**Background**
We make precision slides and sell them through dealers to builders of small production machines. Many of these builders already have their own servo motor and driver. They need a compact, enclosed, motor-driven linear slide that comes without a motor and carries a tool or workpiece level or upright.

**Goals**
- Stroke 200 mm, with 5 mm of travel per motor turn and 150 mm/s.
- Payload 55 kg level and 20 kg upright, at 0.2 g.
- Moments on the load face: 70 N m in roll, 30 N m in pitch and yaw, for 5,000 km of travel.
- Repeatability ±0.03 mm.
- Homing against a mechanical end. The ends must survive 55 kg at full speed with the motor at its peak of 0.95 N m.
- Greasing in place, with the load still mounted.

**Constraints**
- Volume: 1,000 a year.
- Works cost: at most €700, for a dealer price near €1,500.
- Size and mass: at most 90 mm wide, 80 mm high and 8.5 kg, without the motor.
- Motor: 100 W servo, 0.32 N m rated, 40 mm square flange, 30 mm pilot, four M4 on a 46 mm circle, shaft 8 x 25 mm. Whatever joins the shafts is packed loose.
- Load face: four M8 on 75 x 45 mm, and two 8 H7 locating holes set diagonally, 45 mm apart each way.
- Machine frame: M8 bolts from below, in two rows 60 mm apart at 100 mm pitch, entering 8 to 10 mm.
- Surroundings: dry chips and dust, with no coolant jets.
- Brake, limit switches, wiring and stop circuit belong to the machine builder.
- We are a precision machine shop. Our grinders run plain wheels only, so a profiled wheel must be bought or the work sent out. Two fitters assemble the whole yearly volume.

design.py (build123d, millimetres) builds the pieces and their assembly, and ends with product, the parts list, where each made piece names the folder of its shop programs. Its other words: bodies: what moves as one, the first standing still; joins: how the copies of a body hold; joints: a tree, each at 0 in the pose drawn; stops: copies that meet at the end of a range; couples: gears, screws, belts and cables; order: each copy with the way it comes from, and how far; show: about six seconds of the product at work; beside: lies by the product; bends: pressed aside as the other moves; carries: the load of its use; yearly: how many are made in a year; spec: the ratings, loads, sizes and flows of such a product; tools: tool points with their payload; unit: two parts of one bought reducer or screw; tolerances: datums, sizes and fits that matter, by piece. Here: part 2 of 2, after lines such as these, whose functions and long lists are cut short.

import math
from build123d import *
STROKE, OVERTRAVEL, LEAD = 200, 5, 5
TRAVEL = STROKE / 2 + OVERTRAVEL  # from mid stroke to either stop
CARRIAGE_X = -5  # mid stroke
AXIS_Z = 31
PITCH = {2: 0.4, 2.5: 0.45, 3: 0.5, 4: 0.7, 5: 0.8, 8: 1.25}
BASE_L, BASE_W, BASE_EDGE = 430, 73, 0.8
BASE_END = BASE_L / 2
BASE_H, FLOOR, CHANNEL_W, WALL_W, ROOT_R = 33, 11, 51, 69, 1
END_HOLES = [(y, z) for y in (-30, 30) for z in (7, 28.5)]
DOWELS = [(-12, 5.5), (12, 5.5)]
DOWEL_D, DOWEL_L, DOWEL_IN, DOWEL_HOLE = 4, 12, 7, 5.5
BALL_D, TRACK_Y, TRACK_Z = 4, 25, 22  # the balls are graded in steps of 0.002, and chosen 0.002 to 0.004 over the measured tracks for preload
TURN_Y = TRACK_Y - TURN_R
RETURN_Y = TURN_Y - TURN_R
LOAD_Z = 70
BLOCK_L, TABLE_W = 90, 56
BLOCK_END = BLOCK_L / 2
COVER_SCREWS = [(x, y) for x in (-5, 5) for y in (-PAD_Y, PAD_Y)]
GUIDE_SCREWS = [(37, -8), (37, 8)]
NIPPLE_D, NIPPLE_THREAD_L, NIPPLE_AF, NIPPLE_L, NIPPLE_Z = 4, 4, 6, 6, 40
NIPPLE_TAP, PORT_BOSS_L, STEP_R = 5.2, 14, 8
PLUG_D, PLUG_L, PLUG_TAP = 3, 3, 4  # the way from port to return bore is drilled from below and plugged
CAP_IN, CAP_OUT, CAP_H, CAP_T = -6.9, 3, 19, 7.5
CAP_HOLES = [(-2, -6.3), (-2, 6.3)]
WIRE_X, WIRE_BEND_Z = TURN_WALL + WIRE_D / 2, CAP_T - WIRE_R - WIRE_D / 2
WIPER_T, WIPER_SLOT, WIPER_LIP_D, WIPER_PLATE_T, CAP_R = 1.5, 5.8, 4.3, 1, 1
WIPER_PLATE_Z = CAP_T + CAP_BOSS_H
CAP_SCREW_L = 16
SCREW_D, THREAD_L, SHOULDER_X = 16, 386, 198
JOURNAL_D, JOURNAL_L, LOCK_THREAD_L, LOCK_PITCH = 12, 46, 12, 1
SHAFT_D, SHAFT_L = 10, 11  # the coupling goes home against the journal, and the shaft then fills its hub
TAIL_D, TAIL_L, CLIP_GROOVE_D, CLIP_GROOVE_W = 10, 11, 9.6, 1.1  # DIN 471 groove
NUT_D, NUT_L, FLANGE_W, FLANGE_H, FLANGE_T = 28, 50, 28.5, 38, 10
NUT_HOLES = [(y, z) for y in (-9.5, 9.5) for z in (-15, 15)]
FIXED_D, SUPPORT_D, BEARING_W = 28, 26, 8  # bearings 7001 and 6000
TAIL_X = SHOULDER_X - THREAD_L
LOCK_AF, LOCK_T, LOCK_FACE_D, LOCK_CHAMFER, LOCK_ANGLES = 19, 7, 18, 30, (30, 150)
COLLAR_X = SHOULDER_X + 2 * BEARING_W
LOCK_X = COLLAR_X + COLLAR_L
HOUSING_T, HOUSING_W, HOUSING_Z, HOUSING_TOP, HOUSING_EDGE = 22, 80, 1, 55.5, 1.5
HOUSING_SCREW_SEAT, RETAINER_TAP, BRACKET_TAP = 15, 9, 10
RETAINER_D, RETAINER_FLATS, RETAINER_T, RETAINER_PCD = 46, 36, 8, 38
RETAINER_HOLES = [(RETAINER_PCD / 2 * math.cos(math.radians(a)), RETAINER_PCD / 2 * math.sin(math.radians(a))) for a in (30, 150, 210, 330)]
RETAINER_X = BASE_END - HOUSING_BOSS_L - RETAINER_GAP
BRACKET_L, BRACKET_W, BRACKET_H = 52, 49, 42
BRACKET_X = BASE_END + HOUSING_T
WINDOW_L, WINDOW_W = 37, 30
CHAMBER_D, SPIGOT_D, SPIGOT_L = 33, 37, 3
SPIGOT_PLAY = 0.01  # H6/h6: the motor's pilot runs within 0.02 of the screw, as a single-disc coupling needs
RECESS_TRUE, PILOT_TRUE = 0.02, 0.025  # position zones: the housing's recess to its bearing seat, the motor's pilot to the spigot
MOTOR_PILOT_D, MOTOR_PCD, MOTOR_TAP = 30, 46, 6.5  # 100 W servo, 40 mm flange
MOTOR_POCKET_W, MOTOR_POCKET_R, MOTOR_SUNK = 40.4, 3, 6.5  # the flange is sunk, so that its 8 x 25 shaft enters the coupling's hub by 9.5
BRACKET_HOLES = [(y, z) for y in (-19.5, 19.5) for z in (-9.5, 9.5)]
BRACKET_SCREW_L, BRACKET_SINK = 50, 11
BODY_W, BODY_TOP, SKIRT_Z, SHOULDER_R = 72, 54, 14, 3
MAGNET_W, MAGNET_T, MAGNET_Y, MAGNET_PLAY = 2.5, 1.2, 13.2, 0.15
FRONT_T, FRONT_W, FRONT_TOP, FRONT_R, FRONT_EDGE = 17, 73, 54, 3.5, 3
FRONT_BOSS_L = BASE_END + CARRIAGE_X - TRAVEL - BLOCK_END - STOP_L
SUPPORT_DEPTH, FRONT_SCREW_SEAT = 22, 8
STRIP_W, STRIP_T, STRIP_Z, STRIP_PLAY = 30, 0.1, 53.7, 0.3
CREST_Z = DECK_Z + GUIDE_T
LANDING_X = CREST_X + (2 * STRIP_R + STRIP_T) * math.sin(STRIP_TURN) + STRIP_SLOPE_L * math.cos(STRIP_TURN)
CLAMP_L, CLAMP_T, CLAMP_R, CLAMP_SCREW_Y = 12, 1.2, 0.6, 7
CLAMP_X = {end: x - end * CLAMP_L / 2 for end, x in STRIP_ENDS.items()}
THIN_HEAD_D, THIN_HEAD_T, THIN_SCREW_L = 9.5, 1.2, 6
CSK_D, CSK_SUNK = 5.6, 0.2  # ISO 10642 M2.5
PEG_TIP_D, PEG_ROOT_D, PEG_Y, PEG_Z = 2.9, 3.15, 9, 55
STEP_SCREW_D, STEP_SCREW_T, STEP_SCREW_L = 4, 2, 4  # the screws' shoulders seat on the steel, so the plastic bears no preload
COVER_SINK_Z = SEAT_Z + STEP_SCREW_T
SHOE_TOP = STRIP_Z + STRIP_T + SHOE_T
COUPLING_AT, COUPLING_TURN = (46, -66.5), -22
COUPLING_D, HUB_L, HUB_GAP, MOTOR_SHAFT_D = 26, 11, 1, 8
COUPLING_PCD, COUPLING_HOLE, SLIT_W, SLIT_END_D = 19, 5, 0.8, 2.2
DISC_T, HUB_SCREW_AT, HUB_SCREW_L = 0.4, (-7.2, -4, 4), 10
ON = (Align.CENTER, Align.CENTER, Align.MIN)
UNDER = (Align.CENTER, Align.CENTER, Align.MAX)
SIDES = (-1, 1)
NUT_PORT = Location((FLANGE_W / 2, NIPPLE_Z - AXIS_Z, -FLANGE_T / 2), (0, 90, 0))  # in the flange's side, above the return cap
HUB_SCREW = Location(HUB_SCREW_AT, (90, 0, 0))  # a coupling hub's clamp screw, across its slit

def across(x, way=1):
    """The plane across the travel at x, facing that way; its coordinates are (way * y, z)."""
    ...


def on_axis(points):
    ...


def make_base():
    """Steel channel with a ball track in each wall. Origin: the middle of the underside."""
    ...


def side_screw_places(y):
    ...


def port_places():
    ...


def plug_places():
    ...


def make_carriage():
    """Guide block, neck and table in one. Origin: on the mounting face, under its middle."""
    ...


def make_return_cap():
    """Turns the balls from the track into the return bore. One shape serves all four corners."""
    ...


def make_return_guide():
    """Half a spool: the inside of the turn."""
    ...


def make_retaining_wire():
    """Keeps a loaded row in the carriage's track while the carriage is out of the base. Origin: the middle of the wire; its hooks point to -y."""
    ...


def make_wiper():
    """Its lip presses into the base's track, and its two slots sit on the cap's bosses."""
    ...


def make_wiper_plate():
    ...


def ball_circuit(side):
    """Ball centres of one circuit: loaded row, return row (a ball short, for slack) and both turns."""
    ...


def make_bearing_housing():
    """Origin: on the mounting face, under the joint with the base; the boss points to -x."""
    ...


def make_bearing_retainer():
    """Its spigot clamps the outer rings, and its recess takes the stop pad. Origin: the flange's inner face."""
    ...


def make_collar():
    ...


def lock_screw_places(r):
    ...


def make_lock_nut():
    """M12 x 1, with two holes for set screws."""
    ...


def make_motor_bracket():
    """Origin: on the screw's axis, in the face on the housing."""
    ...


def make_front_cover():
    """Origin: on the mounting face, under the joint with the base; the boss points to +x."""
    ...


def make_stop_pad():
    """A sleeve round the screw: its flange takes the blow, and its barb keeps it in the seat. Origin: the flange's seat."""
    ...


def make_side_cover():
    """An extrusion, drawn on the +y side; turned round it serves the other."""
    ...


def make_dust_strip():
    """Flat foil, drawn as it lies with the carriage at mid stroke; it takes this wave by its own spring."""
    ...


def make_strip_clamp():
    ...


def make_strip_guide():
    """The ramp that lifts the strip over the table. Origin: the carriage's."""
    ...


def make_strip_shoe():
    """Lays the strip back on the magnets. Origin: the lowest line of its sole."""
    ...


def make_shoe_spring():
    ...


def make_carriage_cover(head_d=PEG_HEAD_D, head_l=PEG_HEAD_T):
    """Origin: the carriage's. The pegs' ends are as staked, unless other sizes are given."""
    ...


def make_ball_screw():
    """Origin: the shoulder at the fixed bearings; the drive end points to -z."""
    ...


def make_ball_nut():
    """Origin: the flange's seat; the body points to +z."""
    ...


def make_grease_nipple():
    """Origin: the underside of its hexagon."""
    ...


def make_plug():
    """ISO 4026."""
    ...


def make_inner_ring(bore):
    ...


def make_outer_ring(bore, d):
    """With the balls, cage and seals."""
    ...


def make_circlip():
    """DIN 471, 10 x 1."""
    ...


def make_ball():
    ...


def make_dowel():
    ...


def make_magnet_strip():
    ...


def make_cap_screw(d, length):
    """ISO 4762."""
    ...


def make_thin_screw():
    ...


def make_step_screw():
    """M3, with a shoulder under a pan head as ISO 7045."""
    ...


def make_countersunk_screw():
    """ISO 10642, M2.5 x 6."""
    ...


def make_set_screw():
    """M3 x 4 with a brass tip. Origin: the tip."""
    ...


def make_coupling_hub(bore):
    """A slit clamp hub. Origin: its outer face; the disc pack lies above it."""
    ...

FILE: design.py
def make_coupling_disc():
    """The disc pack with its four bolts and their spacers. Origin: its middle."""
    with BuildPart() as disc:
        Cylinder(COUPLING_D / 2 - 0.6, DISC_T)
        Hole(SHAFT_D / 2 + 0.5)
        with PolarLocations(COUPLING_PCD / 2, 4):
            Cylinder(COUPLING_HOLE / 2 + 0.3, HUB_GAP)
        with GridLocations(0, COUPLING_PCD, 1, 2):
            Cylinder(COUPLING_HOLE / 2, HUB_GAP / 2 + HUB_L - 1, align=ON)
        with GridLocations(COUPLING_PCD, 0, 2, 1):
            Cylinder(COUPLING_HOLE / 2, HUB_GAP / 2 + HUB_L - 1, align=UNDER)
        for way, turn in ((1, 90), (-1, 0)):  # the bolts' sockets
            with BuildSketch(Plane.XY.offset(way * (HUB_GAP / 2 + HUB_L - 1))), PolarLocations(COUPLING_PCD / 2, 2, turn):
                RegularPolygon(1, 6, major_radius=False)
            extrude(amount=-1.4 * way, mode=Mode.SUBTRACT)
    return disc.part


# ---------------------------------------------------------------- Places

SLIDE = Pos(CARRIAGE_X, 0, 0)
ENDS = [SLIDE * Rot(0, 0, 180), SLIDE]
CORNERS = [SLIDE * Plane((end * BLOCK_END, side * TURN_Y, TRACK_Z), (0, side, 0), (end, 0, 0)).location for end in SIDES for side in SIDES]
PEGS = [end * Pos(LANDING_X, side * PEG_Y, 0) for end in ENDS for side in SIDES]
BALLS = [ball for side in SIDES for ball in ball_circuit(side)]
COUPLING = Pos(*COUPLING_AT, HUB_L + HUB_GAP / 2) * Rot(0, 0, COUPLING_TURN)
HUBS = [COUPLING * turn * Pos(0, 0, -HUB_L - HUB_GAP / 2) for turn in (Rot(0, 0, -90), Rot(180, 0, 0))]


def facing(x, way=1, at=(0, AXIS_Z)):
    """A place at x whose z points that way along the travel."""
    return across(x, way).location * Pos(*at)


if __name__ == "__main__":
    ball, dowel, thin_screw, stop_pad = make_ball(), make_dowel(), make_thin_screw(), make_stop_pad()
    return_cap, return_guide, wiper, wiper_plate = make_return_cap(), make_return_guide(), make_wiper(), make_wiper_plate()
    side_cover, magnet, clamp = make_side_cover(), make_magnet_strip(), make_strip_clamp()
    guide, shoe, spring = make_strip_guide(), make_strip_shoe(), make_shoe_spring()
    wire, nipple, plug = make_retaining_wire(), make_grease_nipple(), make_plug()
    fixed_inner, fixed_outer = make_inner_ring(JOURNAL_D), make_outer_ring(JOURNAL_D, FIXED_D)
    cap_screw, nut_screw, retainer_screw = make_cap_screw(2.5, CAP_SCREW_L), make_cap_screw(4, 16), make_cap_screw(3, 16)
    housing_screw, bracket_screw = make_cap_screw(5, 25), make_cap_screw(4, BRACKET_SCREW_L)
    step_screw, countersunk_screw, set_screw = make_step_screw(), make_countersunk_screw(), make_set_screw()
    assembly = Compound(children=[
        Pos(0, 0, 0) * make_base(),  # Base-1
        *[facing(end * (BASE_END - DOWEL_IN), end, at) * dowel for end in SIDES for at in DOWELS],  # Dowel
        SLIDE * make_carriage(),  # Carriage-1
        *[SLIDE * Pos(at) * ball for at in BALLS],  # Guide ball
        *[corner * return_guide for corner in CORNERS],  # Return guide
        *[corner * return_cap for corner in CORNERS],  # Return cap
        *[end * Pos(0, TURN_Y + WIRE_X, TRACK_Z) * wire for end in ENDS],  # Retaining wire
        *[corner * Pos(0, 0, CAP_T) * wiper for corner in CORNERS],  # Wiper
        *[corner * Pos(0, 0, WIPER_PLATE_Z) * wiper_plate for corner in CORNERS],  # Wiper plate
        *[corner * Pos(*at, WIPER_PLATE_Z + WIPER_PLATE_T) * cap_screw for corner in CORNERS for at in CAP_HOLES],  # Return cap screw
        facing(SHOULDER_X, -1) * make_ball_screw(),  # Ball screw-1
        SLIDE * facing(BLOCK_END, -1) * make_ball_nut(),  # Ball nut-1
        *[SLIDE * facing(BLOCK_END + FLANGE_T, 1, at) * nut_screw for at in on_axis(NUT_HOLES)],  # Flange screw
        *[SLIDE * place * nipple for place in (*port_places(), facing(BLOCK_END, -1) * NUT_PORT)],  # Grease nipple
        *[SLIDE * place * plug for place in plug_places()],  # Grease way plug
        Pos(BASE_END, 0, 0) * make_bearing_housing(),  # Bearing housing-1
        *[facing(SHOULDER_X + k * BEARING_W) * fixed_outer for k in range(2)],  # Fixed bearing outer ring
        *[facing(SHOULDER_X + k * BEARING_W) * fixed_inner for k in range(2)],  # Fixed bearing inner ring
        facing(RETAINER_X) * make_bearing_retainer(),  # Bearing retainer-1
        *[facing(RETAINER_X - RETAINER_T, -1, at) * retainer_screw for at in on_axis(RETAINER_HOLES)],  # Retainer screw
        *[facing(BASE_END + HOUSING_SCREW_SEAT, 1, at) * housing_screw for at in END_HOLES],  # Housing screw
        facing(COLLAR_X) * make_collar(),  # Collar-1
        facing(LOCK_X) * make_lock_nut(),  # Lock nut-1
        *[facing(LOCK_X) * place * set_screw for place in lock_screw_places(JOURNAL_D / 2)],  # Set screw
        Pos(BRACKET_X, 0, AXIS_Z) * make_motor_bracket(),  # Motor bracket-1
        *[facing(BRACKET_X + BRACKET_L - BRACKET_SINK, 1, at) * bracket_screw for at in on_axis(BRACKET_HOLES)],  # Bracket screw
        facing(FRONT_BOSS_L - BASE_END) * stop_pad,  # Stop pad-1
        facing(RETAINER_X - RETAINER_T, -1) * stop_pad,  # Stop pad-2
        facing(TAIL_X, -1) * make_outer_ring(TAIL_D, SUPPORT_D),  # Support bearing outer ring-1
        facing(TAIL_X, -1) * make_inner_ring(TAIL_D),  # Support bearing inner ring-1
        facing(TAIL_X - BEARING_W, -1) * make_circlip(),  # Circlip-1
        Pos(-BASE_END, 0, 0) * make_front_cover(),  # Front cover-1
        *[facing(-BASE_END - FRONT_SCREW_SEAT, -1, at) * nut_screw for at in END_HOLES],  # Front cover screw
        *[Rot(0, 0, turn) * side_cover for turn in (180, 0)],  # Side cover
        *[Pos(0, side * MAGNET_Y, STRIP_Z) * magnet for side in SIDES],  # Magnet strip
        *[place * thin_screw for place in side_screw_places(BODY_W / 2)],  # Side cover screw
        *[end * guide for end in ENDS],  # Strip guide
        *[end * Pos(x, y, CREST_Z - CSK_SUNK) * countersunk_screw for end in ENDS for x, y in GUIDE_SCREWS],  # Strip guide screw
        Pos(0, 0, 0) * make_dust_strip(),  # Dust strip-1
        *[Pos(CLAMP_X[end], 0, STRIP_Z + STRIP_T) * clamp for end in SIDES],  # Strip clamp
        *[Pos(CLAMP_X[end], side * CLAMP_SCREW_Y, STRIP_Z + STRIP_T + CLAMP_T) * thin_screw for end in SIDES for side in SIDES],  # Strip clamp screw
        *[end * Pos(LANDING_X, 0, STRIP_Z + STRIP_T) * shoe for end in ENDS],  # Strip shoe
        *[peg * Pos(0, 0, SHOE_TOP) * spring for peg in PEGS],  # Shoe spring
        SLIDE * make_carriage_cover(),  # Carriage cover-1
        *[SLIDE * Pos(x, y, COVER_SINK_Z) * step_screw for x, y in COVER_SCREWS],  # Carriage cover screw
        HUBS[0] * make_coupling_hub(SHAFT_D),  # Coupling screw hub-1
        COUPLING * make_coupling_disc(),  # Coupling disc pack-1
        HUBS[1] * make_coupling_hub(MOTOR_SHAFT_D),  # Coupling motor hub-1
        *[hub * HUB_SCREW * make_cap_screw(2.5, HUB_SCREW_L) for hub in HUBS],  # Coupling clamp screw
    ])


# ---------------------------------------------------------------- Product


def copies(name, count):
    return [f"{name}-{k + 1}" for k in range(count)]


def made(folder, material, finish, **more):
    return {"folder": folder, "material": material, "finish": finish, **more}


def thread(male, d, pitch, start, end):
    return {"male": male, "d": d, "pitch": pitch, "from": [0, 0, start], "to": [0, 0, end]}


def put(names, way, travel=30):
    return {"put": [names] if isinstance(names, str) else names, "from": way, "travel": travel}


FRONT, REAR, NEAR, FAR, ABOVE, BELOW = [-1, 0, 0], [1, 0, 0], [0, -1, 0], [0, 1, 0], [0, 0, 1], [0, 0, -1]
BALL_NAMES = copies("Guide ball", len(BALLS))
BALL_SET = {"bought": f"ball screw and nut 16 x 5, rolled, C10, thread {THREAD_L} long, nut with oversize balls for at most 0.02 mm play and 0.03 N m drag, ends and flange finished to drawing", "material": "bearing steel"}
FIXED_BEARING = {"bought": "angular contact ball bearing 7001-2RS, 12 x 28 x 8, sealed and greased for life, matched pair", "material": "bearing steel", "finish": "ground steel"}
THIN_SCREW = {"bought": "thin-head socket screw M3 x 6", "material": "steel", "finish": "zinc steel", "grams": 0.9, "threads": [thread(True, 3, 0.5, 0, -THIN_SCREW_L)]}
DISC_COUPLING = {"bought": "single-disc clamp coupling 26 x 23, bores 8 and 10, 2 N m"}
COUPLING_PARTS = ["Coupling screw hub-1", "Coupling disc pack-1", "Coupling motor hub-1", *copies("Coupling clamp screw", 2)]
ANODISED = "#b4adb2 anodised aluminium"
SILVER_GREY = "#a2a0a5 paint"
ON_BEARING_SEAT, ON_RECESS = [-BEARING_W, 0, AXIS_Z + FIXED_D / 2], [HOUSING_T - SPIGOT_L / 2, 0, AXIS_Z + SPIGOT_D / 2]
ON_SPIGOT, ON_PILOT = [-SPIGOT_L / 2, 0, (SPIGOT_D - SPIGOT_PLAY) / 2], [(WINDOW_L + BRACKET_L - MOTOR_SUNK) / 2, 0, MOTOR_PILOT_D / 2]


def corner_steps(end, side):
    """A return cap lies on its back and takes its three balls and its inner guide; its pins then hold it on the carriage."""
    k = 1 + 2 * SIDES.index(end) + SIDES.index(side)
    balls = [name for name, (x, y, _) in zip(BALL_NAMES, BALLS) if end * x > BLOCK_END and side * y > 0]
    return [{"group": f"turn {k}", "steps": [{"put": [f"Return cap-{k}"]}, *[put(name, [-end, 0, 0], 10) for name in balls], put(f"Return guide-{k}", [-end, 0, 0], 10)]},
            put(f"@turn {k}", [end, 0, 0], 15)]


def circuit_steps(side):
    """The carriage lies with this track up, until the wire is clipped over the loaded row."""
    row = lambda y: [name for name, at in zip(BALL_NAMES, BALLS) if abs(at[0]) < BLOCK_END and at[1] == side * y]
    return [*corner_steps(-1, side), *[put(name, REAR, BLOCK_L + 10) for name in row(RETURN_Y)], *corner_steps(1, side),
            *[put(name, [0, side, 0], 10) for name in row(TRACK_Y)], put(f"Retaining wire-{1 + SIDES.index(side)}", [0, side, 0], 10)]


def both_ends(name, count, travel=30):
    names = copies(name, count)
    return [put(names[:count // 2], FRONT, travel), put(names[count // 2:], REAR, travel)]


product = {
    "name": "Ball screw slider SS8, 200 mm stroke, without motor",
    "yearly": 1000,
    "pieces": {
        "Base": made("base", "bearing steel 100Cr6", "#aaa2a6 nickel"),
        "Carriage": made("carriage", "bearing steel 100Cr6", "#8f807c steel"),
        "Return cap": made("return_cap", "acetal (POM)", "black plastic"),
        "Return guide": made("return_guide", "acetal (POM)", "black plastic"),
        "Retaining wire": made("retaining_wire", "stainless spring steel 301", "stainless steel", flexible=True),
        "Wiper": made("wiper", "rubber NBR", "black rubber"),
        "Wiper plate": made("wiper_plate", "stainless steel 304", "stainless steel"),
        "Bearing housing": made("bearing_housing", "aluminium 6061-T6", ANODISED),
        "Bearing retainer": made("bearing_retainer", "steel C45", "blackened steel"),
        "Collar": made("collar", "steel C45", "blackened steel"),
        "Lock nut": made("lock_nut", "free-cutting steel 11SMnPb30", "zinc steel"),
        "Motor bracket": made("motor_bracket", "aluminium 6061-T6", ANODISED),
        "Front cover": made("front_cover", "aluminium 6061-T6", SILVER_GREY),
        "Stop pad": made("stop_pad", "TPU", "#c8902c plastic"),
        "Side cover": made("side_cover", "aluminium 6063-T6", ANODISED),
        "Dust strip": made("dust_strip", "stainless spring steel 301", "#8f8488 stainless steel", flexible=True),
        "Strip clamp": made("strip_clamp", "stainless steel 304", "stainless steel"),
        "Strip guide": made("strip_guide", "acetal (POM)", "white plastic"),
        "Strip shoe": made("strip_shoe", "acetal (POM)", "white plastic"),
        "Shoe spring": made("shoe_spring", "stainless steel 304", "stainless steel"),
        "Carriage cover": made("carriage_cover", "ABS", SILVER_GREY, set=True),
        "Ball screw": {**BALL_SET, "finish": "bright steel", "grams": 590,
                       "threads": [thread(True, SCREW_D, LEAD, 0, THREAD_L), thread(True, JOURNAL_D, LOCK_PITCH, -JOURNAL_L, LOCK_THREAD_L - JOURNAL_L)]},
        "Ball nut": {**BALL_SET, "finish": "grey steel", "grams": 185,
                     "threads": [thread(False, SCREW_D, LEAD, -FLANGE_T, NUT_L - FLANGE_T),
                                 {"male": False, "d": NIPPLE_D, "pitch": PITCH[NIPPLE_D], "from": list(NUT_PORT.position), "to": list((NUT_PORT * Pos(0, 0, -NIPPLE_TAP)).position)}]},
        "Grease nipple": {"bought": "grease nipple M4, straight, hexagon 6, as for size 15 guide blocks", "material": "steel", "finish": "zinc steel", "grams": 1.1,
                          "threads": [thread(True, NIPPLE_D, PITCH[NIPPLE_D], 0, -NIPPLE_THREAD_L)]},
        "Grease way plug": {"bought": f"ISO4026 M{PLUG_D}x{PLUG_L}"},
        "Fixed bearing outer ring": {**FIXED_BEARING, "grams": 15},
        "Fixed bearing inner ring": {**FIXED_BEARING, "grams": 7},
        "Support bearing outer ring": {"bought": "BEARING 6000"},
        "Support bearing inner ring": {"bought": "BEARING 6000"},
        "Circlip": {"bought": "shaft circlip DIN 471 10 x 1, groove 9.6 x 1.1", "material": "spring steel", "finish": "blackened spring steel", "grams": 0.4},
        "Guide ball": {"bought": f"BALL {BALL_D}"},
        "Dowel": {"bought": f"ISO2338 {DOWEL_D}x{DOWEL_L}"},
        "Magnet strip": {"bought": "rubber-bonded ferrite magnet strip 2.5 x 1.2, cut to length", "material": "bonded ferrite", "finish": "black rubber", "grams": 4.7},
        "Return cap screw": {"bought": f"ISO4762 M2.5x{CAP_SCREW_L}"},
        "Flange screw": {"bought": "ISO4762 M4x16"},
        "Retainer screw": {"bought": "ISO4762 M3x16"},
        "Housing screw": {"bought": "ISO4762 M5x25"},
        "Bracket screw": {"bought": f"ISO4762 M4x{BRACKET_SCREW_L}"},
        "Front cover screw": {"bought": "ISO4762 M4x16"},
        "Set screw": {"bought": "set screw with brass tip M3 x 4, socket 1.5", "material": "steel, 45H", "finish": "black steel", "grams": 0.14, "threads": [thread(True, 3, 0.5, 0.7, 4)]},
        "Side cover screw": THIN_SCREW,
        "Strip clamp screw": THIN_SCREW,
        "Strip guide screw": {"bought": "ISO10642 M2.5x6"},
        "Carriage cover screw": {"bought": "pan-head shoulder screw M3 x 4, shoulder 4 x 2, cross recess, nylon locking patch", "material": "stainless steel", "finish": "stainless steel", "grams": 0.8,
                                 "threads": [thread(True, 3, PITCH[3], -STEP_SCREW_T, -STEP_SCREW_T - STEP_SCREW_L)]},
        "Coupling screw hub": {**DISC_COUPLING, "material": "aluminium", "finish": ANODISED, "grams": 11},
        "Coupling disc pack": {**DISC_COUPLING, "material": "stainless steel", "finish": "blackened steel", "grams": 5},
        "Coupling motor hub": {**DISC_COUPLING, "material": "aluminium", "finish": ANODISED, "grams": 12},
        "Coupling clamp screw": {**DISC_COUPLING, "material": "steel", "finish": "blackened steel", "grams": 0.6},
    },
    "bodies": {
        "frame": ["Base-1"],
        "screw": ["Ball screw-1", *copies("Fixed bearing inner ring", 2), "Collar-1", "Lock nut-1", *copies("Set screw", 2), "Support bearing inner ring-1", "Circlip-1"],
        "carriage": ["Carriage-1", *BALL_NAMES, *copies("Return guide", 4), *copies("Return cap", 4), *copies("Wiper", 4), *copies("Wiper plate", 4), *copies("Return cap screw", 8),
                     *copies("Retaining wire", 2), *copies("Grease nipple", 3), *copies("Grease way plug", 2),
                     "Ball nut-1", *copies("Flange screw", 4), *copies("Strip guide", 2), *copies("Strip guide screw", 4), *copies("Strip shoe", 2), *copies("Shoe spring", 4),
                     "Carriage cover-1", *copies("Carriage cover screw", 4)],
    },
    "joins": [
        *[[name, "Base-1", "press"] for name in copies("Dowel", 4)],  # m6 in H7, a light drive fit, and shut in by the end pieces; drawn at size
        ["Stop pad-1", "Front cover-1", "snap"], ["Stop pad-2", "Bearing retainer-1", "snap"],
        ["Support bearing inner ring-1", "Ball screw-1", "press"],  # a k5 seat; drawn at size
        ["Circlip-1", "Ball screw-1", "snap"],
        *[[name, "Carriage-1", "press"] for name in copies("Return cap", 4)],  # by their pins
        *[[name, "Carriage-1", "glue"] for name in copies("Grease way plug", 2)],  # thread sealant
        *[[f"Retaining wire-{k % 2 + 1}", name, "snap"] for k, name in enumerate(copies("Return cap", 4))],
        *[["Carriage cover-1", name, "stake"] for name in copies("Strip shoe", 2)],
        ["Magnet strip-1", "Side cover-1", "glue"], ["Magnet strip-2", "Side cover-2", "glue"],
    ],
    "joints": [
        {"name": "input", "type": "hinge", "on": "frame", "moves": "screw", "at": [SHOULDER_X + BEARING_W, 0, AXIS_Z], "axis": FRONT, "range": [-360 * TRAVEL / LEAD, 360 * TRAVEL / LEAD]},
        {"name": "slide", "type": "slide", "on": "frame", "moves": "carriage", "at": [CARRIAGE_X, 0, TRACK_Z], "axis": REAR, "range": [-TRAVEL, TRAVEL]},
    ],
    "couples": [{"follows": "slide", "drive": "input", "ratio": LEAD / 360, "between": ["Ball nut-1", "Ball screw-1"], "unit": True}],
    "stops": [{"joint": "slide", "at": -TRAVEL, "between": ["Carriage-1", "Stop pad-1"]}, {"joint": "slide", "at": TRAVEL, "between": ["Ball nut-1", "Stop pad-2"]}],
    "bends": [["Dust strip-1", name] for name in ("Carriage-1", *copies("Strip guide", 2), *copies("Strip guide screw", 4), "Carriage cover-1", *copies("Strip shoe", 2))],
    "tools": [{"on": "Carriage-1", "at": [CARRIAGE_X, 0, LOAD_Z], "payload_kg": 55}],
    "carries": [{"on": ["Carriage-1"], "newtons": 540}],
    "beside": COUPLING_PARTS,
    "order": [  # flange, cap, guide and retainer screws go in with thread locker; none is used near the ABS cover
        {"put": ["Carriage-1"]}, put(copies("Grease way plug", 2), BELOW, 10), put("Grease nipple-1", NEAR, 10), put("Grease nipple-2", FAR, 10),
        *circuit_steps(-1), *circuit_steps(1),
        *both_ends("Wiper", 4), *both_ends("Wiper plate", 4), *both_ends("Return cap screw", 8),
        put("Base-1", FRONT, BASE_END + BLOCK_L),  # its flared tracks slide over the loaded rows
        *both_ends("Dowel", 4),
        put(["Ball screw-1", "Ball nut-1"], REAR, BASE_L),
        put(copies("Flange screw", 4), REAR),  # fully tightened now, from the open end: the nut is the datum for both end pieces
        put("Grease nipple-3", NEAR, 10),
        {"group": "drive end", "steps": [
            {"put": ["Bearing housing-1"]},
            put(["Fixed bearing outer ring-2", "Fixed bearing inner ring-2"], FRONT),
            put(["Fixed bearing outer ring-1", "Fixed bearing inner ring-1"], FRONT),
            put("Bearing retainer-1", FRONT), put(copies("Retainer screw", 4), FRONT), put("Stop pad-2", FRONT)]},
        put("@drive end", REAR, 110),
        put(copies("Housing screw", 4), REAR, 40),  # with the carriage at this end, so that the screw centres the housing
        put("Collar-1", REAR, 50), put("Lock nut-1", REAR),
        *[put(name, [0, math.cos(math.radians(a)), math.sin(math.radians(a))], 10) for name, a in zip(copies("Set screw", 2), LOCK_ANGLES)],
        put("Stop pad-1", FRONT, 70),
        put(["Support bearing outer ring-1", "Support bearing inner ring-1"], FRONT),
        put("Circlip-1", FRONT), put("Front cover-1", FRONT, 50), put(copies("Front cover screw", 4), FRONT),  # with the carriage at this end, likewise
        put("Motor bracket-1", REAR), put(copies("Bracket screw", 4), REAR, 60),  # tightened with the pilot set true to a dial on the shaft, within the spigot's play
        {"group": "near cover", "steps": [{"put": ["Side cover-1"]}, put("Magnet strip-1", ABOVE, 10)]},
        put("@near cover", NEAR, 40), put(copies("Side cover screw", 4)[:2], NEAR, 10),
        {"group": "far cover", "steps": [{"put": ["Side cover-2"]}, put("Magnet strip-2", ABOVE, 10)]},
        put("@far cover", FAR, 40), put(copies("Side cover screw", 4)[2:], FAR, 10),
        put(copies("Strip guide", 2), ABOVE), put(copies("Strip guide screw", 4), ABOVE),
        put("Dust strip-1", ABOVE), put("Strip clamp-2", ABOVE), put(copies("Strip clamp screw", 4)[2:], ABOVE),  # the rear end only
        {"group": "top cover", "steps": [  # the cover lies on its back, and its pegs are staked before it is turned over
            {"put": ["Carriage cover-1"]}, put(copies("Shoe spring", 4), BELOW), put(copies("Strip shoe", 2), BELOW)]},
        put("@top cover", ABOVE), put(copies("Carriage cover screw", 4), ABOVE),  # the shoes press the wave in, and the strip's free end follows
        put("Strip clamp-1", ABOVE), put(copies("Strip clamp screw", 4)[:2], ABOVE),  # tightened while the clamp is pushed against the strip's hook with 5 N
        put(COUPLING_PARTS, ABOVE),
    ],
    "show": [
        {"move": {"input": 360 * STROKE / 2 / LEAD}, "seconds": 1.5},
        {"move": {"input": -360 * STROKE / 2 / LEAD}, "seconds": 3},
        {"move": {"input": 0}, "seconds": 1.5},
    ],
    "tolerances": {  # the seats that keep the motor in line with the screw
        "Bearing housing": {"general": "ISO 2768-mK", "datums": [[0, WALL_W / 2, TRACK_Z], ON_BEARING_SEAT, [HOUSING_SCREW_SEAT / 2, *END_HOLES[0]]],
                            "features": [{"at": ON_BEARING_SEAT, "size": "H6", "ra": 0.8}, {"at": ON_RECESS, "size": "H6", "position": RECESS_TRUE, "ra": 0.8}]},
        "Motor bracket": {"general": "ISO 2768-mK", "datums": [[0, (BRACKET_W + SPIGOT_D) / 4, 0], ON_SPIGOT, [WINDOW_L / 2, *BRACKET_HOLES[0]]],
                          "features": [{"at": ON_SPIGOT, "size": "h6", "ra": 0.8}, {"at": ON_PILOT, "size": "H7", "position": PILOT_TRUE, "ra": 0.8}]},
    },
    # The unit has no electrics: motor, encoder, brake, cables, driver and stop circuit are the buyer's.
    "spec": {
        "size": [FRONT_T + BASE_L + HOUSING_T + BRACKET_L, None, LOAD_Z],
        "grams": 7300,
        "work": [{"drive": "input", "by": "motor", "out": "slide", "travel": STROKE, "newtons": 235, "rated": 280}],  # 20 kg upright at 0.2 g, from a 100 W servo
        "loads": [{"on": "Carriage-1", "newtons": 540, "way": BELOW}, {"joint": "slide", "newtons": 1080}],  # 55 kg; the servo's peak of 0.95 N m against a stop
        "mates": [["Motor bracket-1", f"PCD {MOTOR_PCD}"], ["Carriage-1", "M8"], ["Base-1", "M8"]],
    },
}
